**Background**

In hot weather, people in offices, on balconies and on journeys want cooling for one person, without a socket nearby. A small fan alone moves warm air, and fine water mist in its stream cools the skin much better. We want a rechargeable handheld misting fan that also works on a desk, in a stand that comes with it.

**Goals**

- Three air speeds, with a breeze that is felt at arm's length (60 cm).
- Fine mist carried by the air stream and switched separately: at least 40 ml/h, for at least 20 minutes per fill.
- At least 2.5 hours of fan and mist together on one charge, and a full charge within 5 hours.
- The water tank is filled at a tap without tools. The user can see the level and where to stop.
- In its stand the filled fan stays upright on a 10 degree slope.
- The stand also props up a phone lying on its side, up to 75 mm wide and 10 mm thick, without covering the fan or the mist.
- One finger works the controls with 3 N or less. Laying the fan on a table must not switch it on.

**Constraints**

- 200,000 a year.
- Factory cost of 8 euros at most, for a shop price near 30 euros.
- In the stand: at most 100 mm wide, 80 mm deep and 210 mm high.
- The part held in the hand is at most 45 mm across.
- Dry mass with the stand: 200 g at most.
- A 7 mm rod, taken as a child's finger, must not reach the blades from either side.
- Water must not reach the battery or the electronics, even when the filled fan is carried or lies on its side.
- Clean tap water, 5 to 35 °C, indoors and outdoors.
- Charging from any 5 V USB-C supply.

---

**What a charge and a fill must hold**

I start with the mist, because it takes most of the power. A finger pump is cheap, but it gives a squirt per stroke, not 20 minutes of mist. A piezo mesh disc does the job: a bought 16 mm disc is rated 45 ml/h at 108 kHz and 1.5 W. With driver losses and the motor I estimate 2.6 W in all, so 2.5 hours need 6.5 Wh. A slim 14500 cell holds about 3 Wh and lasts just over an hour. One 18650 cell of 2,000 mAh holds 3.7 × 2.0 = 7.4 Wh, which gives 2.8 hours. It weighs 45 g, and 200 g leaves no room for a second one.

Twenty minutes at 45 ml/h use 15 ml. I plan for 24 ml, since some water always stays below the wick.

**Where the cell goes**

The head may be 100 mm wide. I take 90 mm, which leaves 120 of the 210 mm height for neck, tank and stand. The cell could stand above the water: 90 for the head, 69 for the cell, about 28 for water and 9 for floors and leads make 196 mm. That fits, but it needs a long neck and lifts the heaviest piece. I hang the cell down into the tank instead, in a closed tube. The neck stays short, the weight sits low, and the tank becomes a grip 67.6 mm long. The price is a tube that must never leak, so I mould it in one with the tank's lid, the collar.

Side by side, the cell tube (22.3 mm) and the wick tube (10.4 mm) take 32.7 mm. The tank is 34 mm across its thread crests, and with thread and wall it comes to 40 mm outside, under the 45 mm limit.

**Getting water to the disc and mist into the air**

A disc in the middle of the grille would need a water duct across the air stream and a lift of about 135 mm. I put it in the neck's front, below the head, where the wick lifts water 78 mm. The disc faces 33° upward. If the mist flew straight, it would meet the lower edge of the stream about 25 mm ahead of the outlet. Facing level, it would pass underneath.

The wick must touch the disc. A spring of 0.25 mm stainless wire under it is squeezed from 7.6 to 3.6 mm. At 0.14 N/mm that gives 0.55 N. The wick's tip is bevelled to the disc's slope, so a flat along the wick and ribs in its tube let it in one way only.

The disc sits in a silicone ring 3 mm thick, which a retainer squeezes to 2.5 mm, or 17%. The retainer joins the collar's wick pipe through a sliding O-ring, so the disc's seat and the collar don't fight over position.

**Closing the tank without squirting**

A ring that seals on a straight bore closes early. Over 3 mm of stroke it would drive 919 mm² × 3 mm = 2.8 ml toward the mesh. So the tank's mouth passes the O-ring with 0.2 mm to spare, and a 45° seat presses the ring only in the last 0.4 mm. That displaces 0.4 ml. The seat leaves 1.26 mm for a 1.5 mm cord, a 16% squeeze.

Air must replace the water used. A way leads from above the O-ring to the collar's wet underside, where a bought ePTFE membrane lets air in and holds water back.

The tank's material is decided by cost. SAN would be clearer, but it is too brittle to strip off a threaded core, so it needs an unscrewing one. Clarified polypropylene takes the 4.7% stretch (0.8 mm on a radius of 17 mm) and comes off a plain core. I accept some haze. A step in the back wall, 26 mm above the floor, marks 24 ml.

**Air and guards**

The impeller is 78.6 mm across, and its blades clear everything fixed by about 1.5 mm. Its five blades follow a screw surface with a lead of 65 mm. At an estimated 3,500 rpm that gives 3.8 m/s before slip. A bought size 300 brushed motor drives it directly.

The rear guard has 35 bars. The widest slot, at the ring, is 7.56 − 1.6 = 6.0 mm. In front, 30 radial ribs 1.4 mm wide would leave 6.3 mm at the rim. Curved ribs cross there at about 47° and leave about 4 mm. The motor's leads run down a closed spoke to the neck, under a cemented cover.

**Shell, board and controls**

Head and neck split into two ABS housings on the neck's axis, so both draw straight. The collar's groove is trapped on a lip between them, and two keys stop it turning. The grille's seven hooks clamp both rings, so the head needs no screws. The neck has six: two each for retainer, board and housings.

One board carries the USB-C socket, charger, controller, motor switch and mist driver, with all parts on one side. A linear charger at 0.5 A is the cheap choice: 2.0 Ah / 0.5 A = 4 hours plus the taper. Short presses step the speed and a long one switches the mist. The button's top lies 0.4 mm below the neck's surface.

The controller reads the mist driver's current and switches the mist off when it shows a dry disc. A full cell would overdrive the disc, because the current in the driver's choke climbs faster at a higher voltage. So the mist pulses shorten as the voltage rises: at 4.2 V they last 3.7 / 4.2 = 88% of their length at 3.7 V.

The stand is a hollow ABS plate with a well 15.6 mm deep for the tank. Its lip stands 45 mm ahead of the well's axis. A 75 mm phone leans there against the neck, its top about 2 mm below the mist dish.

**Making and assembling it**

At 200,000 a year every plastic piece is injection moulded. Only the collar and the retainer need slides. The disc seal is compression moulded, the cell's foam pad is die cut, and the spring is coiled. Motor, cell, disc, wick, switch, O-rings, membrane and screws are bought.

Motor, lead cover, impeller and button go into the rear housing. The collar gets its O-ring, membrane, foam, cell, pipe ring, retainer and sealed disc. That group is screwed into the front housing, then the board. The housings close with two screws and the grille snaps on. Last come the wick in its tube, the tank and the stand.

**Check against the brief**

- Breeze at 60 cm, three speeds: to be tested.
- Mist of 40 ml/h: the disc is rated 45; the wick's supply is to be tested, and so is whether the stream carries the mist.
- 20 minutes per fill: about 21 of the 24 ml reach the wick, 28 minutes at 45 ml/h; to be tested with the mist rate.
- 2.5 hours: 2.8 by calculation, to be tested.
- Charge within 5 hours: about 4.2 with the fan off, to be tested.
- Filling without tools: met, by hand. Level and mark: not shown; a moulded sample must tell whether the 0.3 mm step is seen through the haze, or it needs a printed line.
- 10° slope: met. The foot reaches at least 26.5 mm from the axis, so a centre of mass on the axis could lie 150 mm up. With cell and water low down I estimate it near 80 mm, so a few millimetres off the axis don't matter.
- Phone: met, with 2 mm to spare below the dish.
- Button: 2.5 N of 3 N, met in the hand if the switch's data sheet keeps its spread within 0.5 N; missed in the stand, where the other hand must hold the fan. Laid on a table: met, by the sunk top.
- Size: 90 × 71.5 × 189 mm of 100 × 80 × 210, met. Grip: 40 mm, met.
- Mass: 157 g estimated, to be weighed.
- 7 mm rod: met; the widest slot is 6.0 mm.
- Water kept from cell and board: not met yet. The USB window and the button's gap have no seal in the model, and water there runs down to the cell; both must get one. Then to be tested, also lying down.
- Tap water, 5 to 35 °C, outdoors: to be tested, also with hard water, whose scale can clog the mesh.
- 5 V USB-C: window drawn, socket not in the model yet; to be tested with the charger.
- 8 euros: not costed; quotes must settle it. The stripped tank thread, the snapped grille, the linear charger and the single board serve it.

Weak spots I accept or must watch:

- The full fan and its stand weigh 1.8 N, so a 2.5 N push on the button slides it across the desk unless the other hand holds it. Before release a second button must go on top of the head, where the push runs straight down into the stand; the model doesn't have it yet, and its room, leads and cost are still open.
- Cell and disc can't be changed by the user, and a square-cut wick doesn't fit. EU law asks from February 2027 for portable cells that users can remove, so a hatch or an exemption must be settled.
- The charger runs warm and has no separate power path for running on USB. At 3.7 V it sheds 1.3 V × 0.5 A = 0.65 W in the closed neck; how hot that gets at 35 °C is still to be worked out.
- The collar's slides leave flash lines across the tank seal's groove, which the tool must keep fine.
- The firmware is still to be written, and the current that tells a dry disc from a wet one must be found on the first samples. Until then nothing stops a dry disc or keeps a full cell from overdriving it.
- The voltage peak on the mist driver's transistor depends on how well its choke is coupled, so I measure it on the first sample.

design.py (build123d, millimetres) builds the pieces and their assembly, and ends with product, the parts list, where each made piece names the folder of its shop programs. Its other words: bodies: what moves as one, the first standing still; joins: how the copies of a body hold; joints: a tree, each at 0 in the pose drawn; holds_by: the pair that keeps a setting, or hand, or load; followers: pushed along until they touch; springs: their two ends; cables: drawn only; order: each copy with the way it comes from, and how far; show: about six seconds of the product at work; comes_out: pulls right out; yearly: how many are made in a year; spec: the ratings, loads, sizes and flows of such a product; lead: screwed in along its way. Part 1 of 2:

FILE: design.py
"""Handheld misting fan with a screw-on tank and a desk stand."""
import math

from build123d import *


# Heights (_H) count from the neck's shoulder, where the tank's rim stops. The housings part at y = 0.
SHOULDER_Z = 70
WALL, DRAFT, LONG_DRAFT = 1.6, 1, 0.6

# Head and neck
FAN_H, HEAD_R, HEAD_DRAFT, NECK_R = 74, 45, 2, 20
FRONT, BACK = 10, 15  # depth of the two rings
BLEND_R, CREASE_R, EDGE_R, FACET_ANGLE = 4, 8, 1.2, 33
SEAT_R, LEDGE_R, LEDGE, LEDGE_T = 42.35, 40.85, 7.4, 1.4  # the grille's seat
RING_R, LAP_R, LAP, LAP_PLAY = 42.9, 43.82, 1.4, 0.18  # bore and lap joint of the rings
CATCH_R, CATCH_T, CATCH_ARC = 42.25, 2, 6.8  # lugs for the grille's hooks
SEAT_RIBS = range(0, 360, 60)  # centre the grille in its seat
LIP_R, LIP_BORE_R, LIP_H = 18.1, 17.1, -1.7  # the lip that holds the collar

# Mist outlet; depths count from the slanted face, along the disc's axis
OUTLET_H, DISH_D, DISH_UP, THROAT_D, THROAT = 20.8, 15.6, 0.6, 7.8, 4.5
DISC_D, DISC_T, SEAL_D, SEAL_T = 16, 0.8, 20, 3  # 16 mm atomizer disc in its 20 mm ring
SEAL_BORE, SEAL_BACK_BORE, LEAD_NOTCH_R = 12, 13, 7
PRESS_D, PRESS = 15, 4.9  # the dish's back, which presses on the seal
CUP_D, CUP_RIM, CUP_FLOOR, CUP_BACK, CUP_Y = 22.3, 5.9, 7.4, 8.6, -2.2

# Guards and impeller
GRILLE_R, OPENING_R, CAP_R, CAP_TOP, RIM_TOP = 42, 36.8, 11.3, 13.6, 11.4
RIBS, RIB_W, RIB_T, RIB_R, RIB_OFF = 30, 1.4, 2.9, 31.6, 27.6  # arcs of RIB_R, centred RIB_OFF from the axis
RIB_FROM, RIB_ARC, RIB_PHASE, RIB_Z, RIB_FALL = 18, 61, 1, 11.4, 2.7
BARS, BAR_W, BAR_T, SPOKE_ARC, BOSS_R, BOSS_Y = 35, (1.2, 1.6), 2.5, 14, 18.5, 20
BAR_ANGLES = [SPOKE_ARC / 2 - 90 + k * (360 - SPOKE_ARC) / (BARS - 1) for k in range(BARS)]
SHORT_HOOKS = [90, 210, 330]  # catch in the front ring
LONG_HOOKS = [(BAR_ANGLES[k] + BAR_ANGLES[k + 1]) / 2 for k in range(3, BARS, 9)]  # hold the rear ring to the front one
HOOK_W, HOOK_ARC, BARB_R, BARB_L = 4.8, 7.2, 42.75, 2.5
RAMP, HOOK_PULL = 30, 0.04  # the barbs' sloping faces spring against their lugs and draw the head tight
HOOKS = [(SHORT_HOOKS, LAP + 0.1 + HOOK_PULL), (LONG_HOOKS, HOOK_PULL - CATCH_T)]
BLADES, BLADE_R, BLADE_T, BLADE_PHASE = 5, 39.3, 1.2, 63
BLADE_EDGE = [(38.4, 13), (33.5, 24), (28, 31.5), (22, 37), (15, 43)]  # leading edge: radius, angle
BLADE_ARC, BLADE_Z, BLADE_RISE = (-3, 47), -3.4, 9
HUB_R, HUB_TOP, HUB_BACK, HUB_WALL = 15.5, 6.5, -4, 1.4

# Motor, size 300
MOTOR_D, MOTOR_L, MOTOR_CAP, MOTOR_TABS, MOTOR_TAB_X, MOTOR_Y = 24.4, 12.3, 2.5, 2.5, 8, 3.1
SHAFT_D, SHAFT_L, BEARING_D, BEARING_L, MOTOR_HOLE_X = 2, 8, 6, 1.2, 8.5
MOTOR_CUP_Y, MOTOR_GRIP, SHAFT_GRIP, LEAD_SLOT = 6, 0.2, 0.2, 2.6
CLIPS, CLIP_ARC, CLIP_BARB, CLIP_SLIT, CLIP_PLAY = [90, 210, 330], 26, 0.7, 2.2, 0.2
COVER_T, COVER_ARC = 1.2, SPOKE_ARC + 1.5

# Collar and tank
TANK_L, TANK_FLOOR, MOUTH_R, TANK_BORE_R = 67.6, 1.6, 18.8, 17.85
FILL_H, FILL_ARC, FILL_T = -40, 30, 0.3  # a step in the tank's back wall marks the fill level
COLLAR_TOP, COLLAR_H, COLLAR_R, COLLAR_BORE_R, COLLAR_FLOOR = 3.2, -14, 16.8, 15.7, 1.4
GROOVE_H, KEY_W = -1.8, 3  # the groove for the housings' lip, and its keys
FLANGE_H, FLANGE_R, ORING_D, ORING_CORD, ORING_GROOVE, ORING_ROOT_R = -4, 18.4, 34, 1.5, 1.7, 17.1
GLAND = 2.15  # sides of the corner under the flange that the tank's 45 degree seat presses the O-ring into, in its last quarter turn
PITCH, TURNS, THREAD_DEPTH, THREAD_TIP, THREAD_H, THREAD_START = 2, 3, 0.8, 0.55, -13.4, 230
THREAD_RAMP, THREAD_LAG = 40, 1.05  # the bearing flanks' angle to the axis, by which the tank strips off its core, and the step between the two threads
TUBE_Y, TUBE_W, TUBE_DEPTH, TUBE_WALL, TUBE_END, TUBE_FLOOR = 5.5, 24.6, 22.3, 1, -65, -64
CELL_D, CELL_L, CELL_H, CELL_ROOM, FOAM_D, FOAM_T = 18.6, 69, -62, 19.3, 18.6, 3  # protected 18650 pack, which may be 19 x 70
STOP_X, STOP_RISE, STOP_T, STOP_LEAD = 6, 4, 1.4, 2.5  # two ribs over the cell
VENT_D, VENT_AT, PATCH_D, PATCH_T = 1.8, (10, -8.6), 6, 0.2  # air way from outside the O-ring to a membrane on the collar's wet side

# Wick
WICK_Y, WICK_D, WICK_FLAT, WICK_H, WICK_PRESS = -10.85, 6.5, 1, -60.6, 0.1  # the flat keys the wick's bevel to the disc
WICK_BORE, WICK_PLAY = 7.2, 0.25
SOCKET_D, SOCKET_H, SOCKET_SLOT, PLUG_D, PLUG_GRIP = 11.8, -27.3, 2.2, 9.7, 0.08
BEAD, BEAD_H, BEAD_ARC = 0.2, -25.6, 180  # bead on the slit socket's jaws that drops into a groove of the wick tube
CHIMNEY_D, CHIMNEY_H, SPIGOT_D, SPIGOT_H, PIPE_RING_D, PIPE_RING_CORD = 11.6, 4.2, 9.2, 6.2, 9, 1.5  # the collar's wick pipe and its O-ring
PIPE_D, BELL_D, BELL_BORE, BELL_H, BELL_DEPTH, BELL_SLOPE, WEB_T = 9.6, 13.5, 11.5, 3.4, 3, 12, 3.6  # the retainer's bell, which slides over that ring
SLEEVE_D, SLEEVE_BORE, SLEEVE_TOP, SLEEVE_END, SLEEVE_FLOOR = 10.4, 8, -14.3, -65.2, 1
FIN_W, FIN_H, INLET_W, INLET_L = 1.5, (-28.5, -22), 2, 10
GUIDE_X, GUIDE_W, GUIDE_L = 1.5, 1.3, 26  # two ribs in the wick tube for the wick's flat
SPRING_D, SPRING_WIRE, SPRING_COILS, SPRING_FREE, PEG_GRIP = 4.2, 0.25, 4, 7.6, 0.08

# Screws, board and button
SCREW_D, SHORT_SCREW, LONG_SCREW, PILOT_D, CLEAR_D, POST_D, SINK_D = 2, 8, 12, 1.6, 2.2, 4.4, 4.4
CASE_SCREWS, CASE_SEAT = [(x, 10) for x in (-13.5, 13.5)], 6
BOARD_SCREWS = [(x, 27) for x in (-14, 14)]
EAR_SCREWS, EAR_Y, EAR_T, BRIDGE_T = [(x, 16) for x in (-14.2, 14.2)], -7, 3.4, 2.8  # on the line of the disc seal's force
BOARD_W, BOARD_H, BOARD_T, BOARD_GAP, BOARD_HOLE = 37.4, 7, 1, 0.6, 2.2
CELL_ARCH, DISC_NOTCH, DISC_NOTCH_AT = (20.4, 6), (2.6, 4), (0, 29)  # cut-outs for the cell with its leads, and for the disc's leads
USB_H, USB_W, USB_T = 18.5, 9.4, 3.5  # window for a USB Type-C receptacle
MOTOR_PINS, DISC_PINS, CELL_PINS = ((8.55, 21.45), 1.25, 180), ((8.5, 16.35), 2, 270), ((-10.25, 22.7), 1.25, 270)  # sockets seen from the back: first pin, pitch, angle
BUTTON_H, BUTTON_D, BUTTON_Y, BUTTON_TOP, BUTTON_PLAY = 16, 9, 16.5, 19.6, 0.25  # sunk, so that the fan doesn't lie on it
SWITCH_W, SWITCH_BODY, SWITCH_TOP, PLUNGER_D, SWITCH_TRAVEL, SWITCH_N = 6, 3.5, 9.5, 3.5, 0.25, 2.5

# Stand
STAND_W, STAND_FRONT, STAND_CORNER, STAND_T, STAND_WALL = 53, 45, 13, 6.5, 1.8
WELL_TOP, WELL_R, WELL_PLAY = 18, 21.5, 0.2
REST_W, REST_RISE, REST_T = 13.5, 4, 2.4

UP = Align.CENTER, Align.CENTER, Align.MIN
DOWN = Align.CENTER, Align.CENTER, Align.MAX


def slope(degrees):
    return math.tan(math.radians(degrees))


def polar(radius, degrees):
    return radius * math.cos(math.radians(degrees)), radius * math.sin(math.radians(degrees))


CREASE_H = FAN_H - HEAD_R
FAN = Plane((0, 0, FAN_H), x_dir=(1, 0, 0), z_dir=(0, -1, 0))
OUTLET = Plane((0, -FRONT - (CREASE_H - OUTLET_H) * slope(FACET_ANGLE), OUTLET_H), x_dir=(1, 0, 0), z_dir=(0, *polar(1, 180 - FACET_ANGLE)))
SEAL_MID = (PRESS + CUP_FLOOR) / 2
SPRING_Y, SPRING_H = SPRING_D / 2 - WICK_FLAT, SLEEVE_END + SLEEVE_FLOOR
ORING_H = FLANGE_H - GLAND * (1 - math.sqrt(0.5))


def facing(side, x, y, h):
    """A plane that looks to the front (side -1) or the back (1)."""
    return Plane((x, y, h), x_dir=(0, 0, 1), z_dir=(0, side, 0))


def about(angles, place=Plane.XY):
    return Locations(*[place.location * Rot(0, 0, angle) for angle in angles])


def pin(place, d, length, draft, mode=Mode.ADD):
    """A round boss or hole that starts at d and widens by its draft."""
    with Locations(place):
        if draft:
            Cone(d / 2, d / 2 + length * slope(draft), length, align=UP, mode=mode)
        else:
            Cylinder(d / 2, length, align=UP, mode=mode)


def turned(points, arc=360, rounds=()):
    """A section of (radius, z) points revolved about z, centred on +x; rounds: (point, radius)."""
    with BuildPart() as ring:
        with BuildSketch(Plane.XZ) as section:
            Polygon(*points, align=None)
            for index, radius in rounds:
                fillet(section.vertices().sort_by_distance((*points[index], 0))[0], radius)
        revolve(axis=Axis.Z, revolution_arc=arc)
    return ring.part.rotate(Axis.Z, -arc / 2 if arc < 360 else 90)


def wound(section, rise, arc):
    """A (radius, z) section swept about z through arc degrees while it rises."""
    with BuildPart() as coil:
        with BuildSketch(Plane.XZ):
            add(section)
        middle = section.face().center()
        sweep(path=Edge.make_helix(rise * 360 / abs(arc), rise, middle.X, center=(0, 0, middle.Y), lefthand=arc < 0), is_frenet=True)
    return coil.part


def thread(root_r, tip_r, start_h):
    """The turns of a bottle thread"""
    side, ramp = math.copysign(1, tip_r - root_r), THREAD_DEPTH / slope(THREAD_RAMP)
    sunk, crest, half = root_r - 0.1 * side, tip_r - 0.1 * side, side * THREAD_TIP / 2
    with BuildSketch() as ridge:
        with BuildLine():
            flanks = Polyline((crest, -half), (sunk, -half - 0.15 * side), (sunk, half + ramp * side), (crest, half))
            ThreePointArc(flanks @ 1, (tip_r, 0), flanks @ 0)
        make_face()
    turn = wound(ridge.sketch, PITCH, 360).rotate(Axis.Z, THREAD_START)
    return [Pos(0, 0, start_h + k * PITCH) * turn for k in range(TURNS)]


def side_view(side, depth, inset=0):
    """The prism that gives a housing its flat face, slanted face and shoulder."""
    out, lean = NECK_R + 5, slope(LONG_DRAFT)
    corners = [(-5, -5 * lean), (out, out * lean), (out, CREASE_H - (out - depth) / slope(FACET_ANGLE)), (depth, CREASE_H), (depth, 2 * FAN_H), (-5, 2 * FAN_H)]
    with BuildPart() as prism:
        with BuildSketch(Plane.YZ) as view:
            Polygon(*[(side * d, h) for d, h in corners][::side], align=None)
            fillet(view.vertices().sort_by_distance((side * depth, CREASE_H, 0))[0], CREASE_R)
            if inset:
                offset(amount=-inset, kind=Kind.INTERSECTION)
        extrude(amount=HEAD_R + 5, both=True)
    return prism.part


def neck_room(side, depth):
    """The hollow of a housing's neck"""
    with BuildPart() as room:
        Cylinder(NECK_R - WALL, FAN_H, align=UP, rotation=(0, 0, -90 * side))
        add(side_view(side, depth, WALL), mode=Mode.INTERSECT)
        pin(facing(side, 0, -5 * side, FAN_H), 2 * HEAD_R - 0.4, NECK_R + 5, DRAFT, Mode.SUBTRACT)  # the ring's wall shuts the neck
    return room.part


def key_notches():
    """Notches in the lip for the collar's keys"""
    with BuildPart() as notches:
        Box(2 * LIP_R + 0.4, KEY_W + 0.2, 4 * WALL)
    return notches.part


def usb_window():
    """Opening for the charging plug"""
    with BuildPart() as window, Locations(facing(1, NECK_R - 1, 0, USB_H)):
        Box(USB_W, 4, USB_T, align=UP)
    return window.part


def half_body(side, depth):
    """One half of head and neck, solid, with the lip that holds the collar."""
    reach = NECK_R + 2 * BLEND_R
    with BuildPart() as body:
        pin(facing(side, 0, -side * reach, FAN_H), 2 * (HEAD_R + reach * slope(HEAD_DRAFT)), 2 * reach, -HEAD_DRAFT)
        with Locations((0, 0, -1)):
            Cylinder(NECK_R, FAN_H, align=UP, rotation=(0, 0, -90 * side))
        fillet(body.edges().filter_by(GeomType.BSPLINE), BLEND_R)
        add(side_view(side, depth), mode=Mode.INTERSECT)
        face = body.faces().filter_by(GeomType.PLANE).filter_by(lambda f: f.normal_at().Y * side > 0.5)
        fillet(face.edges().filter_by(GeomType.LINE, reverse=True), EDGE_R)
        pin(Pos(0, 0, LIP_H), 2 * LIP_R, 1 - LIP_H, 0)
        split(bisect_by=facing(side, 0, 0, 0))
        pin(Pos(0, 0, LIP_H), 2 * LIP_BORE_R, 2 * WALL - LIP_H, 0, Mode.SUBTRACT)
        add(key_notches(), mode=Mode.SUBTRACT)
    return body.part


def dish():
    """The funnel that the mist leaves by."""
    with BuildPart() as hollow:
        with BuildSketch(OUTLET.offset(0.2)), Locations((0, DISH_UP)):
            Circle(DISH_D / 2 + 0.2)
        with BuildSketch(OUTLET.offset(-THROAT)) as throat:
            Circle(THROAT_D / 2)
        loft()
        extrude(throat.sketch, 1, dir=(0, 1, 0))
    return hollow.part


def board_outline(play=0):
    with BuildSketch() as outline:
        with Locations((0, BOARD_H - play)):
            Rectangle(BOARD_W + 2 * play, FAN_H / 2, align=(Align.CENTER, Align.MIN))
        with Locations((0, FAN_H)):
            Circle(HEAD_R + BOARD_GAP - play, mode=Mode.SUBTRACT)
        fillet(outline.vertices(), 1)
    return outline.sketch


def make_front_housing():
    """Front ring with the grille's seat, and the neck's front with the mist outlet."""
    with BuildPart() as room:
        add(neck_room(-1, FRONT))
        pin(OUTLET.offset(-PRESS), PRESS_D, PRESS, FACET_ANGLE + 3, Mode.SUBTRACT)
        for screws, y in (CASE_SCREWS + BOARD_SCREWS, -BOARD_T), (EAR_SCREWS, EAR_Y):
            for x, h in screws:
                pin(facing(-1, x, y, h), POST_D, NECK_R, DRAFT, Mode.SUBTRACT)
    with BuildPart() as housing:
        add(half_body(-1, FRONT))
        add(room.part, mode=Mode.SUBTRACT)
        with BuildSketch(Plane.XZ):  # room for the board's edges
            add(board_outline(0.2))
        extrude(amount=BOARD_T, mode=Mode.SUBTRACT)
        rebate, step = LAP_R + LAP_PLAY, LEDGE - LEDGE_T
        add(FAN * turned([(0, 0), (rebate, 0), (rebate, LAP + 0.1), (RING_R, LAP + 0.1), (RING_R - 0.1, step), (LEDGE_R, step),
                          (LEDGE_R, LEDGE), (SEAT_R - 0.05, LEDGE), (SEAT_R, FRONT), (0, FRONT)]), mode=Mode.SUBTRACT)
        gap = turned([(OPENING_R, LAP), (SEAT_R - 0.05, LAP), (SEAT_R - 0.05, LEDGE), (OPENING_R, LEDGE)], HOOK_ARC)
        with about(SHORT_HOOKS + LONG_HOOKS, FAN):
            add(gap, mode=Mode.SUBTRACT)
        with about(SHORT_HOOKS, FAN):
            add(turned([(CATCH_R, LAP + 0.1), (RING_R + 0.2, LAP + 0.1), (RING_R + 0.2, LEDGE), (CATCH_R - 0.1, LEDGE)], CATCH_ARC))
        with about(SEAT_RIBS, FAN):
            add(turned([(GRILLE_R, LEDGE - 0.2), (SEAT_R + 0.1, LEDGE - 0.2), (SEAT_R + 0.1, FRONT - 0.6), (GRILLE_R + 0.02, FRONT - 1.4)], 1.5))
        add(dish(), mode=Mode.SUBTRACT)
        fillet(housing.edges().filter_by(lambda e: all(abs(OUTLET.to_local_coords(e @ t).Z) < 0.01 and (e @ t - OUTLET.origin).length < DISH_D * 0.6 for t in (0, 0.3, 0.7))), 0.5)
        for screws, y, deep in (CASE_SCREWS, -BOARD_T, 11), (BOARD_SCREWS, -BOARD_T, 7.6), (EAR_SCREWS, EAR_Y, 5.2):
            for x, h in screws:
                pin(facing(-1, x, y, h), PILOT_D, deep, -LONG_DRAFT, Mode.SUBTRACT)
    return housing.part


def guard_bar():
    """One bar of the rear guard, from the motor's boss to the ring."""
    with BuildPart() as bar:
        for r, y, w in (BOSS_R - 0.6, BOSS_Y - 0.2, BAR_W[0]), (RING_R + 0.2, BACK - 0.2, BAR_W[1]):
            with BuildSketch(Plane.YZ.offset(r)):
                Polygon((-w / 2 + 0.06, -y), (w / 2 - 0.06, -y), (w / 2, BAR_T - y), (-w / 2, BAR_T - y), align=None)
        loft()
    return bar.part


def cell_stop():
    """A rib that rides onto the cell and keeps it down on its foam"""
    with BuildPart() as rib:
        with BuildSketch(facing(-1, 0, NECK_R, CELL_H + CELL_L + STOP_RISE / 2)):
            Rectangle(STOP_RISE, STOP_T)
        extrude(amount=NECK_R - TUBE_Y, taper=LONG_DRAFT)
        chamfer(rib.faces().sort_by(Axis.Y)[0].edges().sort_by(Axis.Z)[0], STOP_LEAD)
    return rib.part


def motor_clip():
    """A snap arm over the motor's shoulder, its gap in the cup, and the window that undercuts its barb"""
    can, root, catch = MOTOR_D / 2, WALL - BOSS_Y, CLIP_PLAY - MOTOR_Y
    barb, tip = can - CLIP_BARB, catch + BARB_L
    with BuildPart() as arm:
        add(turned([(barb, root), (can + WALL, root), (can + 1.1, tip), (can + 0.2, tip), (barb, catch + 0.4)], CLIP_ARC))
        with BuildSketch(Plane.XY.offset(root)), Locations((can + 0.5, 0)):
            Rectangle(HOOK_W, HOOK_W)
        extrude(amount=tip - root, taper=LONG_DRAFT, mode=Mode.INTERSECT)
    with BuildPart() as gap:
        with BuildSketch(Plane.XY.offset(root)), Locations((can + 0.5, 0)):
            Rectangle(HOOK_W, HOOK_W + 2 * CLIP_SLIT)
        extrude(amount=tip - root, taper=-LONG_DRAFT)
    return arm.part, gap.part, turned([(can - 2.3, -BOSS_Y), (can + 0.4, -BOSS_Y), (can + 0.1, catch), (can - 2, catch)], CLIP_ARC)

def make_rear_housing():
    """Rear ring, guard and motor cup in one with the neck's back."""
    floor, stop, (clip, gap, window) = BOSS_Y - WALL, cell_stop(), motor_clip()
    with BuildPart() as room:
        add(neck_room(1, BACK))
        for x, h in CASE_SCREWS:
            pin(facing(1, x, 0, h), POST_D, NECK_R, DRAFT, Mode.SUBTRACT)
            pin(facing(1, x, CASE_SEAT - WALL, h), SINK_D + 2.2, NECK_R, DRAFT, Mode.SUBTRACT)
        pin(facing(1, 0, BUTTON_Y, BUTTON_H), BUTTON_D + 3, 4, DRAFT, Mode.SUBTRACT)
        with GridLocations(2 * STOP_X, 0, 2, 1):
            add(stop, mode=Mode.SUBTRACT)
    with BuildPart() as housing:
        add(half_body(1, BACK))
        add(room.part, mode=Mode.SUBTRACT)
        pin(FAN, 2 * LAP_R, LAP, 0)
        pin(facing(1, 0, -LAP, FAN_H), 2 * RING_R, BACK + LAP, -DRAFT, Mode.SUBTRACT)
        with about(LONG_HOOKS, FAN):
            add(turned([(RING_R + 0.2, 0), (CATCH_R + 0.4, 0), (CATCH_R, -0.8), (CATCH_R, -CATCH_T), (RING_R + 0.2, -CATCH_T)], CATCH_ARC))
            add(turned([(CATCH_R, -CATCH_T), (RING_R + 0.15, -CATCH_T), (RING_R + 0.3, -BACK), (CATCH_R, -BACK)], CATCH_ARC), mode=Mode.SUBTRACT)  # room for the barb
        grip, cup, step = (MOTOR_D - MOTOR_GRIP) / 2, MOTOR_D / 2 + WALL, MOTOR_Y + MOTOR_L - MOTOR_CAP
        add(FAN * turned([(0, -BOSS_Y), (BOSS_R, -BOSS_Y), (BOSS_R, 3 - BOSS_Y), (BOSS_R - WALL, 3 - BOSS_Y), (BOSS_R - WALL, -floor), (cup + 0.2, -floor), (cup, -MOTOR_CUP_Y),
                          (grip + 0.4, -MOTOR_CUP_Y), (grip + 0.06, -MOTOR_CUP_Y - 1.5), (grip, -step), (grip - 0.3, -step), (grip - 0.4, -floor), (0, -floor)],
                         rounds=[(1, 0.2), (4, 0.4), (5, 0.4)]))
        with about(CLIPS, FAN):
            add(gap, mode=Mode.SUBTRACT)
            add(clip)
            add(window, mode=Mode.SUBTRACT)
        with about(BAR_ANGLES, FAN):
            add(guard_bar())
        web = [(BOSS_R - 0.6, 0.3 - BOSS_Y), (RING_R + 0.2, 0.3 - BACK), (RING_R + 0.2, WALL - BACK), (BOSS_R - 0.6, WALL - BOSS_Y)]
        add(FAN * turned(web, SPOKE_ARC).rotate(Axis.Z, -90))
        for r, y, width in (cup + 1, floor, 8), (HEAD_R - 1, BACK - WALL + 0.05, 4):  # ways for the motor's leads
            with BuildSketch(facing(-1, 0, y, FAN_H - r)):
                Rectangle(width, LEAD_SLOT)
            extrude(amount=y + LAP, taper=-LONG_DRAFT, mode=Mode.SUBTRACT)
        add(usb_window(), mode=Mode.SUBTRACT)
        pin(facing(1, 0, BUTTON_Y, BUTTON_H), BUTTON_D + 0.4, 4, DRAFT, Mode.SUBTRACT)
        for x, h in CASE_SCREWS:
            pin(facing(1, x, 0, h), CLEAR_D, CASE_SEAT, DRAFT, Mode.SUBTRACT)
            pin(facing(1, x, CASE_SEAT, h), SINK_D, NECK_R, DRAFT, Mode.SUBTRACT)
    return housing.part


def cover_seat():
    """The line of (radius, z) along the front of the spoke's two bars and along the ring's bore."""
    fall, bore = (BOSS_Y - BACK) / (RING_R - BOSS_R + 0.8), RING_R - (BACK - BAR_T + LAP) * slope(DRAFT)
    return [*[(r, BAR_T + 0.2 - BOSS_Y + (r - BOSS_R + 0.6) * fall) for r in (BOSS_R + 0.1, bore)], (RING_R, LAP)]


def make_lead_cover():
    """Shuts the motor's leads into the spoke, and the ring's slot against drips; its cement also seals round the leads"""
    top, corner, end = cover_seat()
    with BuildPart() as cover:
        add(turned([top, corner, end, (end[0] - COVER_T, LAP), (corner[0] - COVER_T, corner[1] + COVER_T - 0.2), (top[0], top[1] + COVER_T)], COVER_ARC, rounds=[(4, 0.5)]))
        for r, front, back in (LAP_R, LAP, corner[1] + 0.1), (HEAD_R - 0.3, 0, -WALL):  # tongue that fills the slot, and a heel that completes the seam
            with BuildSketch(Plane.XY.offset(front)), Locations((r - 1.1, 0)):
                Rectangle(2.2, LEAD_SLOT + 0.2)
            extrude(amount=back - front, taper=LONG_DRAFT)
    return cover.part


def hook(catch):
    """A snap arm on the grille's rim; its barb's ramp meets the lug's edge at z = catch"""
    arm_r = GRILLE_R + (LEDGE - catch) * slope(LONG_DRAFT)
    root, crest = [catch + (CATCH_R - r) * slope(RAMP) for r in (arm_r, BARB_R)]
    with BuildPart() as arm:
        add(turned([(LEDGE_R, LEDGE), (LEDGE_R + 0.2, crest - BARB_L), (GRILLE_R, crest - BARB_L), (BARB_R, crest - 0.5), (BARB_R, crest), (arm_r, root), (GRILLE_R, LEDGE)], HOOK_ARC))
        with BuildSketch(Plane.XY.offset(LEDGE)), Locations((GRILLE_R, 0)):
            Rectangle(HOOK_W, HOOK_W)
        extrude(amount=crest - BARB_L - LEDGE, taper=DRAFT, mode=Mode.INTERSECT)
    return arm.part


def make_grille():
    """Rim, centre cap and spiral ribs."""
    inner, under = LEDGE_R, RIB_Z - RIB_T / 2 - 0.4
    with BuildSketch() as section, Locations((RIB_R, RIB_Z - RIB_FALL)):
        Ellipse(RIB_W / 2, RIB_T / 2)
    rib = Pos(0, -RIB_OFF) * wound(section.sketch, RIB_FALL, RIB_ARC).rotate(Axis.Z, 90 - RIB_FROM - RIB_ARC)
    with BuildPart() as grille:
        add(turned([(OPENING_R, LEDGE - 0.2), (OPENING_R + 1.6, LEDGE - 0.2), (OPENING_R + 1.7, LEDGE + 1.4), (inner - 0.1, RIM_TOP - 1.9), (inner, LEDGE), (GRILLE_R, LEDGE),
                    (GRILLE_R - 0.08, RIM_TOP + 0.2), (OPENING_R, RIM_TOP - 1.2)], rounds=[(6, 0.9), (7, 0.4)]))
        add(turned([(0, CAP_TOP), (0, CAP_TOP - WALL), (CAP_R - WALL, CAP_TOP - WALL), (CAP_R - WALL + 0.1, under), (CAP_R, under), (CAP_R - 0.1, CAP_TOP)], rounds=[(2, 0.5), (5, 0.7)]))
        with PolarLocations(0, RIBS, RIB_PHASE):
            add(rib)
        for angles, catch in HOOKS:
            arm = hook(catch)
            with about(angles):
                add(arm)
    return grille.part


def blade_sheet(below, above, outer):
    """The blades' screw surface, thickened."""
    with BuildSketch() as section:
        Polygon((HUB_R - HUB_WALL / 2, BLADE_Z - below), (outer, BLADE_Z - below), (outer, BLADE_Z + above), (HUB_R - HUB_WALL / 2, BLADE_Z + above), align=None)
    return wound(section.sketch, BLADE_RISE, BLADE_ARC[0] - BLADE_ARC[1]).rotate(Axis.Z, BLADE_ARC[1])


def make_impeller():
    with BuildPart() as blade:
        with BuildSketch(Plane.XY.offset(HUB_BACK - 1)) as plan:
            with BuildLine():
                tip = polar(BLADE_R, 8)
                Polyline(polar(*BLADE_EDGE[-1]), (0, 0), (BLADE_R, 0))
                RadiusArc((BLADE_R, 0), tip, -BLADE_R)
                Spline(tip, *[polar(*p) for p in BLADE_EDGE])
            make_face()
            fillet(plan.vertices().sort_by(Axis.X)[-1], 3)
        extrude(amount=HUB_TOP - HUB_BACK + 2)
        add(blade_sheet(BLADE_T / 2, BLADE_T / 2, BLADE_R + 1), mode=Mode.INTERSECT)
    with BuildPart() as relief:  # behind a blade the hub's draft runs the other way
        add(blade_sheet(BLADE_RISE + 3, 0, HUB_R + 1))
        pin(Pos(0, 0, HUB_BACK), 2 * HUB_R - 0.8, HUB_TOP - HUB_BACK, DRAFT, Mode.SUBTRACT)
    nose, under = BEARING_L - MOTOR_Y + 0.5, HUB_TOP - HUB_WALL
    with BuildPart() as impeller:
        add(turned([(0, HUB_TOP), (0, nose + 1.5), (SHAFT_D / 2 + 0.3, nose), (2.3, nose), (2.4, under), (HUB_R - HUB_WALL - 0.16, under),
                    (HUB_R - HUB_WALL, HUB_BACK), (HUB_R, HUB_BACK), (HUB_R - 0.18, HUB_TOP)], rounds=[(4, 0.4), (5, 0.4), (8, 0.6)]))
        with BuildSketch(Plane.XY.offset(nose)):  # three crush ribs bite on the shaft, whose end sets the depth
            Circle(SHAFT_D / 2 + 0.1)
            RegularPolygon((SHAFT_D - SHAFT_GRIP) / 2, 3, major_radius=False, mode=Mode.INTERSECT)
        extrude(amount=SHAFT_L - MOTOR_Y - nose, mode=Mode.SUBTRACT)
        with PolarLocations(0, BLADES, BLADE_PHASE):
            add(relief.part, mode=Mode.SUBTRACT)
            add(blade.part)
    return impeller.part


def cell_tube(wall, end):
    """The oval tube, wide enough for the cell's lead beside it, less a wall."""
    with BuildPart() as tube:
        for h in end, COLLAR_H + COLLAR_FLOOR * (1 if wall else 0.5):
            less = wall + (COLLAR_H - h) * slope(LONG_DRAFT)
            with BuildSketch(Plane.XY.offset(h)), Locations((0, TUBE_Y)):
                Ellipse(TUBE_W / 2 - less, TUBE_DEPTH / 2 - less)
        loft()
    return tube.part


def bead(r, arc=360, half=0.3):
    """A ramped ring that stands in from radius r, centred on the front"""
    return turned([(r + 0.1, BEAD_H - half - 0.5), (r + 0.1, BEAD_H + half + 0.5), (r - BEAD, BEAD_H + half), (r - BEAD, BEAD_H - half)], arc).rotate(Axis.Z, -90)


def lip_groove():
    """The groove for the housings' lip. Its roof has the lip's draft and rests on it all round"""
    roof = WALL + NECK_R * slope(LONG_DRAFT)
    with BuildPart() as groove:
        with BuildSketch(Plane.YZ):
            Polygon((-NECK_R, GROOVE_H), (NECK_R, GROOVE_H), (NECK_R, roof), (0, WALL), (-NECK_R, roof), align=None)
        extrude(amount=NECK_R, both=True)
        Cylinder(LIP_BORE_R - 0.15, NECK_R, mode=Mode.SUBTRACT)
        Box(2 * LIP_R - 0.4, KEY_W, NECK_R, mode=Mode.SUBTRACT)
    return groove.part


def wick_pipe_bore():
    """The wick's way through the collar, with a funnel at its foot"""
    mouth = (PLUG_D - PLUG_GRIP) / 2 - (COLLAR_H - SOCKET_H) * slope(LONG_DRAFT)
    funnel = (WICK_BORE / 2 + (SPIGOT_H - COLLAR_H - 2) * slope(DRAFT), COLLAR_H + 2)
    return Pos(0, WICK_Y) * turned([(0, SOCKET_H), ((PLUG_D - PLUG_GRIP) / 2, SOCKET_H), (mouth, COLLAR_H), funnel, (WICK_BORE / 2, SPIGOT_H), (0, SPIGOT_H)])


def vent_way():
    """Up from the membrane, then forward to the open gap above the O-ring"""
    with BuildPart() as riser:
        pin(Pos(*VENT_AT, COLLAR_H), VENT_D, GROOVE_H + 1 - COLLAR_H, -LONG_DRAFT)
    with BuildPart() as outlet:
        pin(facing(-1, *VENT_AT, GROOVE_H), VENT_D - 0.6, NECK_R / 2, DRAFT)
    return riser.part, outlet.part


def make_collar():
    """The tank's lid: O-ring groove, thread, dry tube for the cell, socket for the wick tube and the wick's pipe."""
    floor, low, crest = COLLAR_H + COLLAR_FLOOR, FLANGE_H - ORING_GROOVE, COLLAR_R + THREAD_DEPTH
    with BuildPart() as room:
        pin(Pos(0, 0, floor), 2 * COLLAR_BORE_R, COLLAR_TOP - floor, DRAFT)
        for (x, y), d, top in ((0, WICK_Y), CHIMNEY_D, COLLAR_TOP), (VENT_AT, VENT_D + 2.2, GROOVE_H + 2):  # chimneys for wick and air
            with BuildSketch(Plane.XY.offset(floor)), Locations((x, y - NECK_R / 4)):
                SlotCenterToCenter(NECK_R / 2, d, rotation=90)
            extrude(amount=top - floor, taper=LONG_DRAFT, mode=Mode.SUBTRACT)
    with BuildPart() as bore:
        add(cell_tube(TUBE_WALL, TUBE_FLOOR))
        with BuildSketch(Plane.XY.offset(TUBE_FLOOR)), Locations((0, TUBE_Y)), GridLocations(CELL_ROOM + 4, 0, 2, 1):  # ribs that centre the cell
            Rectangle(4, 1.6)
        extrude(amount=(floor - TUBE_FLOOR) / 2, taper=LONG_DRAFT, mode=Mode.SUBTRACT)
    pilot, spigot = BELL_BORE / 2 - 0.2, SPIGOT_D / 2
    with BuildPart() as collar:
        add(turned([(0, COLLAR_H), (COLLAR_R, COLLAR_H), (COLLAR_R, low - 1.3), (crest, low - 0.7), (crest, low), (ORING_ROOT_R, low), (ORING_ROOT_R, FLANGE_H), (FLANGE_R, FLANGE_H),
                    (FLANGE_R, GROOVE_H), (LIP_R, GROOVE_H), (LIP_R, COLLAR_TOP), (0, COLLAR_TOP)]))
        add(lip_groove(), mode=Mode.SUBTRACT)
        add(thread(COLLAR_R, crest, THREAD_H))
        add(cell_tube(0, TUBE_END))
        with BuildSketch(Plane.XY.offset(COLLAR_H)), Locations((0, WICK_Y)):
            Circle(SOCKET_D / 2)
            Rectangle(SOCKET_D * 0.7, SOCKET_D * 0.7, align=(Align.CENTER, Align.MIN))
        extrude(amount=SOCKET_H - COLLAR_H, taper=LONG_DRAFT)
        add([room.part, bore.part], mode=Mode.SUBTRACT)
        add(Pos(0, WICK_Y) * turned([(0, COLLAR_TOP), (pilot + 0.03, COLLAR_TOP), (pilot, CHIMNEY_H), (spigot + 0.02, CHIMNEY_H), (spigot - 0.02, SPIGOT_H), (0, SPIGOT_H)], rounds=[(4, 0.3)]))
        add([wick_pipe_bore(), *vent_way()], mode=Mode.SUBTRACT)
        add(Pos(0, WICK_Y) * bead((PLUG_D - PLUG_GRIP) / 2, BEAD_ARC, 0.1))
        with BuildSketch(Plane.XY.offset(COLLAR_H)), Locations((0, WICK_Y - SOCKET_D / 2 + 0.5)):
            Rectangle(SOCKET_SLOT, 3)
        extrude(amount=SOCKET_H - COLLAR_H, taper=-LONG_DRAFT, mode=Mode.SUBTRACT)
    return collar.part


def make_tank():
    """Clear cup. Its mouth passes the O-ring without touching, so air and spare water leave until the seat closes."""
    lean, floor = slope(LONG_DRAFT), TANK_FLOOR - TANK_L
    seat = [(r, FLANGE_H - GLAND + r - ORING_ROOT_R) for r in (MOUTH_R, TANK_BORE_R)]
    foot_r, fill_r = [TANK_BORE_R + (h - seat[1][1]) * lean for h in (floor, FILL_H)]
    with BuildPart() as tank:
        add(turned([(0, -TANK_L), (NECK_R - TANK_L * lean, -TANK_L), (NECK_R, 0), (MOUTH_R + 0.08, 0), *seat, (foot_r, floor), (0, floor)], rounds=[(1, 1.5), (6, 0.5)]))
        add(thread(TANK_BORE_R - 0.05, TANK_BORE_R - 0.05 - THREAD_DEPTH, THREAD_H + THREAD_LAG - PITCH))
        with about([90]):
            add(turned([(foot_r - FILL_T - 0.2, floor - 0.5), (foot_r + 0.5, floor - 0.5), (fill_r + 0.5, FILL_H), (fill_r - FILL_T, FILL_H)], FILL_ARC))
    return tank.part


def wick_tube_bore():
    """The bore, less the ribs that let the wick in one way only and the peg that grips the spring's end coil"""
    peg = (SPRING_D + PEG_GRIP) / 2 - SPRING_WIRE
    with BuildPart() as bore:
        pin(Plane.XY.offset(SLEEVE_TOP).reverse(), SLEEVE_BORE, SLEEVE_TOP - SPRING_H, -LONG_DRAFT)
        with BuildSketch(Plane.XY.offset(SPRING_H)), Locations((0, -WICK_FLAT - WICK_PLAY)), GridLocations(2 * GUIDE_X, 0, 2, 1):
            Rectangle(GUIDE_W, SLEEVE_BORE / 2, align=(Align.CENTER, Align.MAX))
        extrude(amount=GUIDE_L, taper=LONG_DRAFT, mode=Mode.SUBTRACT)
        add(Pos(0, SPRING_Y, SPRING_H) * turned([(0, 0), (peg, 0), (peg, 0.5), (peg - 0.4, 1), (0, 1)]), mode=Mode.SUBTRACT)
    return bore.part


def make_wick_tube():
    """Sleeve that holds the wick and its spring, and plugs into the collar."""
    lean, top = slope(LONG_DRAFT), SLEEVE_TOP
    with BuildPart() as tube:
        add(turned([(0, SLEEVE_END), (SLEEVE_D / 2 + (SLEEVE_END - SOCKET_H) * lean, SLEEVE_END), (SLEEVE_D / 2, SOCKET_H), (PLUG_D / 2, SOCKET_H), (PLUG_D / 2 + (SOCKET_H - top) * lean, top), (0, top)]))
        add(bead(PLUG_D / 2), mode=Mode.SUBTRACT)
        with Locations((0, -SOCKET_D / 2, FIN_H[0])):  # key that turns the wick's bevel to the disc
            Box(FIN_W, 1.6, FIN_H[1] - FIN_H[0], align=(Align.CENTER, Align.MIN, Align.MIN))
        add(wick_tube_bore(), mode=Mode.SUBTRACT)
        with BuildSketch(Plane.XY.offset(SLEEVE_END)), GridLocations(SLEEVE_D - 1.6, 0, 2, 1):  # water inlets
            Rectangle(3, INLET_W)
        extrude(amount=INLET_L, taper=LONG_DRAFT, mode=Mode.SUBTRACT)
    return tube.part


def cup_outline(depth, d, longer, up):
    """An oval of the retainer's cup, at a depth behind the slanted face."""
    with BuildSketch(OUTLET.offset(-depth)) as oval, Locations((0, up)):
        Ellipse(d / 2, (d + longer) / 2)
    return oval.sketch


def wick_way():
    """The bell's bore, and the wick's keyed way from there up to the seal's seat"""
    roof, r = BELL_H + BELL_DEPTH, BELL_BORE / 2
    with BuildPart() as bore:
        with BuildSketch(Plane.XY.offset(roof)), Locations((0, WICK_Y)):
            Circle(WICK_BORE / 2 + 0.1)
            with Locations((0, -WICK_FLAT - WICK_PLAY - 0.15)):
                Rectangle(WICK_BORE, WICK_BORE, align=(Align.CENTER, Align.MAX), mode=Mode.SUBTRACT)
        extrude(amount=OUTLET_H, taper=LONG_DRAFT)
        split(bisect_by=OUTLET.offset(-CUP_FLOOR), keep=Keep.BOTTOM)
        add(Pos(0, WICK_Y) * turned([(0, BELL_H), (r + 0.3, BELL_H), (r + 0.02, BELL_H + 0.6), (r - 0.02, roof), (0, roof)]))
    return bore.part

def make_retainer():
    """Bell, pipe and cup that bring the wick to the disc and clamp the seal against the dish"""
    (x, h), shear = EAR_SCREWS[1], slope(FACET_ANGLE)
    longer = (CUP_FLOOR - CUP_RIM) * shear
    bell_top = Plane((0, WICK_Y + BELL_D / 2, BELL_H + BELL_DEPTH + 1.2), z_dir=(0, *polar(1, 90 - BELL_SLOPE)))
    with BuildPart() as seat:  # drawn out to the front, so that one half of the mould forms all of it
        loft([cup_outline(CUP_FLOOR, SEAL_D - 0.1, 0, 0), cup_outline(CUP_RIM, SEAL_D + 0.1, longer, -longer / 2)])
    with BuildPart() as retainer:
        for d, top in (BELL_D, bell_top), (PIPE_D, OUTLET.offset(0.4 - CUP_FLOOR)):
            with BuildPart():
                with BuildSketch(Plane.XY.offset(BELL_H)), Locations((0, WICK_Y)):
                    Circle(d / 2)
                    Rectangle(d, WEB_T, align=(Align.CENTER, Align.MAX))
                extrude(amount=2 * OUTLET_H)
                split(bisect_by=top, keep=Keep.BOTTOM)
        split(bisect_by=OUTLET.offset(-CUP_RIM), keep=Keep.BOTTOM)
        loft([cup_outline(CUP_RIM, CUP_D, longer, -longer / 2), cup_outline(CUP_BACK, CUP_D + 0.2, longer, (CUP_BACK - CUP_RIM) * shear - longer / 2)])
        with BuildSketch(facing(1, 0, EAR_Y - 3, h)):  # bridge between the ears
            Rectangle(BRIDGE_T, CUP_D + 0.8)
        extrude(amount=EAR_T + 3, taper=LONG_DRAFT)
        with BuildSketch(facing(1, 0, EAR_Y, h)):
            SlotCenterToCenter(2 * x, POST_D + 0.2, rotation=90)
            Rectangle(2 * POST_D, CUP_D + 0.3, mode=Mode.SUBTRACT)
        extrude(amount=EAR_T, taper=LONG_DRAFT)
        for x, h in EAR_SCREWS:
            pin(facing(1, x, EAR_Y, h), CLEAR_D, EAR_T, LONG_DRAFT, Mode.SUBTRACT)
        split(bisect_by=facing(-1, 0, CUP_Y, 0))
        add([seat.part, wick_way()], mode=Mode.SUBTRACT)
    return retainer.part


def make_disc_seal():
    front, back, disc, out, lip, groove = SEAL_BORE / 2, SEAL_BACK_BORE / 2, DISC_D / 2, SEAL_D / 2, SEAL_T / 2, DISC_T / 2
    with BuildPart() as seal:
        add(turned([(back, -lip), (out, -lip), (out, lip), (front, lip), (front, groove), (disc, groove), (disc, -groove), (back, -groove)], rounds=[(1, 0.5), (2, 0.5)]))
        with Locations((0, out, groove)):  # notch for the leads
            Box(2, 2 * (out - LEAD_NOTCH_R), lip, align=UP, mode=Mode.SUBTRACT)
    return seal.part


def make_disc():
    back, plate = -DISC_T / 2, 0.2 - DISC_T / 2
    return turned([(0, back), (DISC_D / 2, back), (DISC_D / 2, -back), (3.6, -back), (3.6, plate), (2, plate), (1.2, plate + 0.3), (0, plate + 0.3)], rounds=[(6, 2)])


def round_pad(d, thickness):
    with BuildPart() as pad:
        Cylinder(d / 2, thickness, align=UP)
    return pad.part


def make_foam_pad():
    return round_pad(FOAM_D, FOAM_T)


def make_vent_patch():
    return round_pad(PATCH_D, PATCH_T)


def make_wick():
    """Fibre rod with a flat along its front, whose bevel lies on the back of the disc"""
    with BuildPart() as wick:
        Cylinder(WICK_D / 2, FAN_H - WICK_H, align=UP)
        split(bisect_by=facing(1, 0, -WICK_FLAT, 0))
        bevel = Pos(0, -WICK_Y, -WICK_H) * OUTLET.offset(WICK_PRESS - SEAL_MID - DISC_T / 2).location
        split(bisect_by=Plane(bevel), keep=Keep.BOTTOM)
    return wick.part


def make_wick_spring():
    with BuildPart() as spring:
        Cylinder(SPRING_D / 2, WICK_H - SPRING_H, align=UP)
        Cylinder(SPRING_D / 2 - SPRING_WIRE, WICK_H - SPRING_H, align=UP, mode=Mode.SUBTRACT)
    return spring.part


def make_button():
    """Flanged key whose stem presses the switch; the charging lamp shines through it"""
    r, tip, under = BUTTON_D / 2, SWITCH_TOP + BUTTON_PLAY, BUTTON_TOP - 1.4
    return turned([(0, tip), (1.2, tip), (1.35, under), (r - 1.3, under), (r - 1.2, BUTTON_Y - 1.2), (r + 1.2, BUTTON_Y - 1.2), (r + 1.2, BUTTON_Y), (r, BUTTON_Y),
                   (r - 0.08, BUTTON_TOP), (0, BUTTON_TOP)], rounds=[(8, 0.8)])


def make_board():
    """The circuit board, screwed to the front housing's posts with its parts and sockets to the back"""
    with BuildPart() as board:
        with BuildSketch() as plan:
            add(board_outline())
            for at, size in ((0, BOARD_H), CELL_ARCH), (DISC_NOTCH_AT, DISC_NOTCH):
                with Locations(at):
                    Rectangle(*size, mode=Mode.SUBTRACT)
            fillet(plan.vertices().filter_by(lambda v: abs(v.X) < CELL_ARCH[0] / 2 + 1), 0.6)
            with Locations(*CASE_SCREWS, *BOARD_SCREWS):
                Circle(BOARD_HOLE / 2, mode=Mode.SUBTRACT)
        extrude(amount=BOARD_T)
    return board.part


def stand_plan():
    with BuildSketch() as plan:
        Rectangle(STAND_W, STAND_FRONT, align=(Align.CENTER, Align.MAX))
        fillet(plan.vertices().group_by(Axis.Y)[0], STAND_CORNER)
        Circle(STAND_W / 2)
    return plan.sketch


def make_stand():
    """Foot with a well for the tank and a lip in front."""
    seat, bore = SHOULDER_Z - TANK_L, NECK_R - TANK_L * slope(LONG_DRAFT) + WELL_PLAY
    with BuildPart() as room:  # hollow underside
        with BuildSketch():
            add(stand_plan())
            offset(amount=-STAND_WALL)
        extrude(amount=STAND_T - STAND_WALL, taper=DRAFT)
        pin(Pos(0, 0, seat - STAND_WALL), 2 * (bore + STAND_WALL), STAND_T, DRAFT, Mode.SUBTRACT)
        with Locations((0, -STAND_FRONT, seat - STAND_WALL + 0.6)):
            Box(1.1, STAND_FRONT, STAND_T, align=(Align.CENTER, Align.MIN, Align.MIN), mode=Mode.SUBTRACT)
    with BuildPart() as rest:  # lip that a phone leans behind
        with BuildSketch(Plane.XZ.offset(STAND_FRONT)):
            radius = (REST_W**2 / 4 + REST_RISE**2) / 2 / REST_RISE
            with Locations((0, STAND_T + REST_RISE - radius)):
                Circle(radius)
        extrude(amount=-REST_T - 1)
        with BuildSketch(), Locations((0, REST_T / 2 - STAND_FRONT)):
            Rectangle(2 * REST_W, REST_T)
        extrude(amount=WELL_TOP, taper=DRAFT, mode=Mode.INTERSECT)
        fillet(rest.faces().filter_by(GeomType.CYLINDER).edges().filter_by(GeomType.LINE, reverse=True), 0.6)
    with BuildPart() as stand:
        extrude(stand_plan(), STAND_T, taper=DRAFT)
        fillet(stand.edges().group_by(Axis.Z)[-1], 1.2)
        pin(Pos(0, 0, STAND_T), 2 * WELL_R, WELL_TOP - STAND_T, -DRAFT)
        fillet(stand.edges().filter_by(GeomType.CIRCLE).filter_by(lambda e: abs(e.radius - WELL_R) < 0.01), 1)
        add(rest.part)
        add(room.part, mode=Mode.SUBTRACT)
        pin(Pos(0, 0, seat), 2 * bore, WELL_TOP, LONG_DRAFT, Mode.SUBTRACT)
        fillet(stand.edges().group_by(Axis.Z)[-1], 0.6)
    return stand.part


def make_motor():
    can = MOTOR_CAP - MOTOR_L
    with BuildPart() as motor:
        add(turned([(0, -2.2), (SHAFT_D / 2 + 0.02, -2.2), (SHAFT_D / 2 + 0.02, BEARING_L), (BEARING_D / 2, BEARING_L), (BEARING_D / 2, 0), (MOTOR_D / 2, 0), (MOTOR_D / 2, can),
                    (MOTOR_D / 2 - 0.5, can), (MOTOR_D / 2 - 0.5, -MOTOR_L), (BEARING_D / 2, -MOTOR_L), (BEARING_D / 2, -MOTOR_L - BEARING_L), (0, -MOTOR_L - BEARING_L)], rounds=[(5, 0.9)]))
        with Locations((0, 0, -MOTOR_L)), GridLocations(2 * MOTOR_TAB_X, 0, 2, 1):
            Box(0.4, 2.4, MOTOR_TABS, align=DOWN)
        with GridLocations(2 * MOTOR_HOLE_X, 0, 2, 1):
            Cylinder(1, 3, align=DOWN, mode=Mode.SUBTRACT)
    return motor.part


def make_motor_shaft():
    return turned([(0, -2.1), (SHAFT_D / 2, -2.1), (SHAFT_D / 2, SHAFT_L - 0.2), (SHAFT_D / 2 - 0.2, SHAFT_L), (0, SHAFT_L)])


def make_switch():
    with BuildPart() as switch:
        Box(SWITCH_W, SWITCH_W, SWITCH_BODY, align=UP)
        with GridLocations(0, 4.5, 1, 2):
            Box(9, 0.7, 0.3, align=UP)
        with Locations((0, 0, SWITCH_BODY)):
            Cylinder(PLUNGER_D / 2 + 0.1, 1.3, align=DOWN, mode=Mode.SUBTRACT)
    return switch.part


def make_switch_plunger():
    r, foot = PLUNGER_D / 2, SWITCH_BODY - 0.8
    return turned([(0, foot), (r, foot), (r, SWITCH_TOP - 0.15), (r - 0.15, SWITCH_TOP), (0, SWITCH_TOP)])


def make_cell():
    return turned([(0, 0), (CELL_D / 2, 0), (CELL_D / 2, CELL_L), (0, CELL_L)], rounds=[(1, 0.8), (2, 0.8)])


def make_o_ring(bore, cord):
    with BuildPart() as ring:
        Torus((bore + cord) / 2, cord / 2)
    return ring.part


def make_screw(length):
    r = SCREW_D / 2
    with BuildPart() as screw:
        add(turned([(0, -length), (0.2, -length), (r, 1.6 - length), (r, 0), (1.9, 0), (1.9, 0.95), (1.3, 1.65), (0, 1.65)]))
        with Locations((0, 0, 1.65)), PolarLocations(0, 2, 0, 180):
            Box(2, 0.5, 1, align=DOWN, mode=Mode.SUBTRACT)
    return screw.part


if __name__ == "__main__":
    neck = Pos(0, 0, SHOULDER_Z)
    fan, outlet = neck * FAN.location, neck * OUTLET.location
    board = neck * Plane((0, -BOARD_T, 0), x_dir=(-1, 0, 0), z_dir=(0, 1, 0)).location
    switch = board * Pos(0, BUTTON_H, BOARD_T)
    short_screw, long_screw = make_screw(SHORT_SCREW), make_screw(LONG_SCREW)
    assembly = Compound(children=[
        Location() * make_stand(),  # Stand-1
        neck * make_tank(),  # Tank-1
        neck * make_front_housing(),  # Front housing-1
        neck * make_rear_housing(),  # Rear housing-1
        fan * Rot(0, 0, -90) * make_lead_cover(),  # Lead cover-1
        fan * make_grille(),  # Grille-1
        fan * make_impeller(),  # Impeller-1
        fan * Pos(0, 0, -MOTOR_Y) * make_motor(),  # Motor-1
        fan * Pos(0, 0, -MOTOR_Y) * make_motor_shaft(),  # Motor shaft-1
        neck * make_collar(),  # Collar-1
        neck * Pos(0, 0, ORING_H) * make_o_ring(ORING_D, ORING_CORD),  # O-ring-1
        neck * Pos(0, WICK_Y, (CHIMNEY_H + SPIGOT_H) / 2) * make_o_ring(PIPE_RING_D, PIPE_RING_CORD),  # Pipe ring-1
        neck * Pos(*VENT_AT, COLLAR_H - PATCH_T) * make_vent_patch(),  # Vent patch-1
        neck * Pos(0, TUBE_Y, TUBE_FLOOR) * make_foam_pad(),  # Foam pad-1
        neck * Pos(0, TUBE_Y, CELL_H) * make_cell(),  # Cell-1
        neck * Pos(0, WICK_Y) * make_wick_tube(),  # Wick tube-1
        neck * Pos(0, WICK_Y + SPRING_Y, SPRING_H) * make_wick_spring(),  # Wick spring-1
        neck * Pos(0, WICK_Y, WICK_H) * make_wick(),  # Wick-1
        neck * make_retainer(),  # Retainer-1
        outlet * Pos(0, 0, -SEAL_MID) * make_disc_seal(),  # Disc seal-1
        outlet * Pos(0, 0, -SEAL_MID) * make_disc(),  # Atomizer disc-1
        board * make_board(),  # Board-1
        switch * make_switch(),  # Switch-1
        switch * make_switch_plunger(),  # Switch plunger-1
        switch * make_button(),  # Button-1
        *[neck * facing(1, x, EAR_Y + EAR_T, h).location * short_screw for x, h in EAR_SCREWS],  # Short screw
        *[neck * facing(1, x, 0, h).location * short_screw for x, h in BOARD_SCREWS],  # Short screw
        *[neck * facing(1, x, CASE_SEAT, h).location * long_screw for x, h in CASE_SCREWS],  # Long screw
    ])

GREEN = "#3f9c7c plastic"
MOTOR = "small brushed DC motor 300, 3.7 V, 4300 rpm, with leads on a 1.25 mm plug"
SWITCH = f"tactile switch 6 x 6 x 9.5, surface mount, {SWITCH_N} N"
AXIS_Z, BUTTON_Z = SHOULDER_Z + FAN_H, SHOULDER_Z + BUTTON_H
UNSCREW, PLUG_Y = 4 * 360, 9
FORWARD, BACKWARD, ABOVE, BELOW, MISTWARD = [0, -1, 0], [0, 1, 0], [0, 0, 1], [0, 0, -1], list(OUTLET.z_dir)


def lead(d, colour, *stations):
    return {"d": d, "finish": f"{colour} plastic", "through": [["fan", [x, y, SHOULDER_Z + h], list(way)] for (x, y, h), way in stations]}


def socket_pin(pins, k):
    """Where a socket's pin k stands on the back of the board."""
    (x, h), pitch, angle = pins
    along, up = polar(k * pitch, angle)
    return -x - along, 0, h + up


def cell_lead(k, colour):
    """The cell's plus (k = 0), minus (1) or thermistor (2) lead."""
    x, _, h = socket_pin(CELL_PINS, k)
    return lead(1, colour, ((1.2 * (k - 1), TUBE_Y - 1.5, CELL_H + CELL_L), ABOVE), ((x, PLUG_Y, h), FORWARD), ((x, 0, h), FORWARD))


def leads(k, colour):
    """The plus (k = 0) or minus (1) leads of motor, cell and disc."""
    side, up = 2 * k - 1, OUTLET.y_dir
    motor, disc = socket_pin(MOTOR_PINS, k), socket_pin(DISC_PINS, k)
    spoke, tabs, notch = (0, BACK - BOSS_Y, BOSS_R - RING_R), BOSS_Y - WALL - 0.65, (side * 0.45 - DISC_NOTCH_AT[0], -BOARD_T, DISC_NOTCH_AT[1] - 1)
    return [
        lead(1, colour, ((side * MOTOR_TAB_X, tabs, FAN_H - 1), BELOW), ((side * 0.6, tabs, FAN_H - MOTOR_D / 2), BELOW), ((side * 0.6, tabs, FAN_H - BOSS_R), spoke),
             ((side * 0.6, BACK - WALL - 0.5, FAN_H - RING_R), spoke), ((motor[0], PLUG_Y, motor[2]), FORWARD), (motor, FORWARD)),
        cell_lead(k, colour),
        lead(0.7, colour, (OUTLET.from_local_coords((side * 0.45, DISC_D / 2 - 0.6, DISC_T - SEAL_MID)), up), (OUTLET.from_local_coords((side * 0.45, SEAL_D / 2, 0.7 - PRESS)), up),
             (notch, BACKWARD), ((disc[0], PLUG_Y, disc[2]), FORWARD), (disc, FORWARD)),
    ]


product = {
    "name": "Handheld misting fan with stand",
    "yearly": 200000,
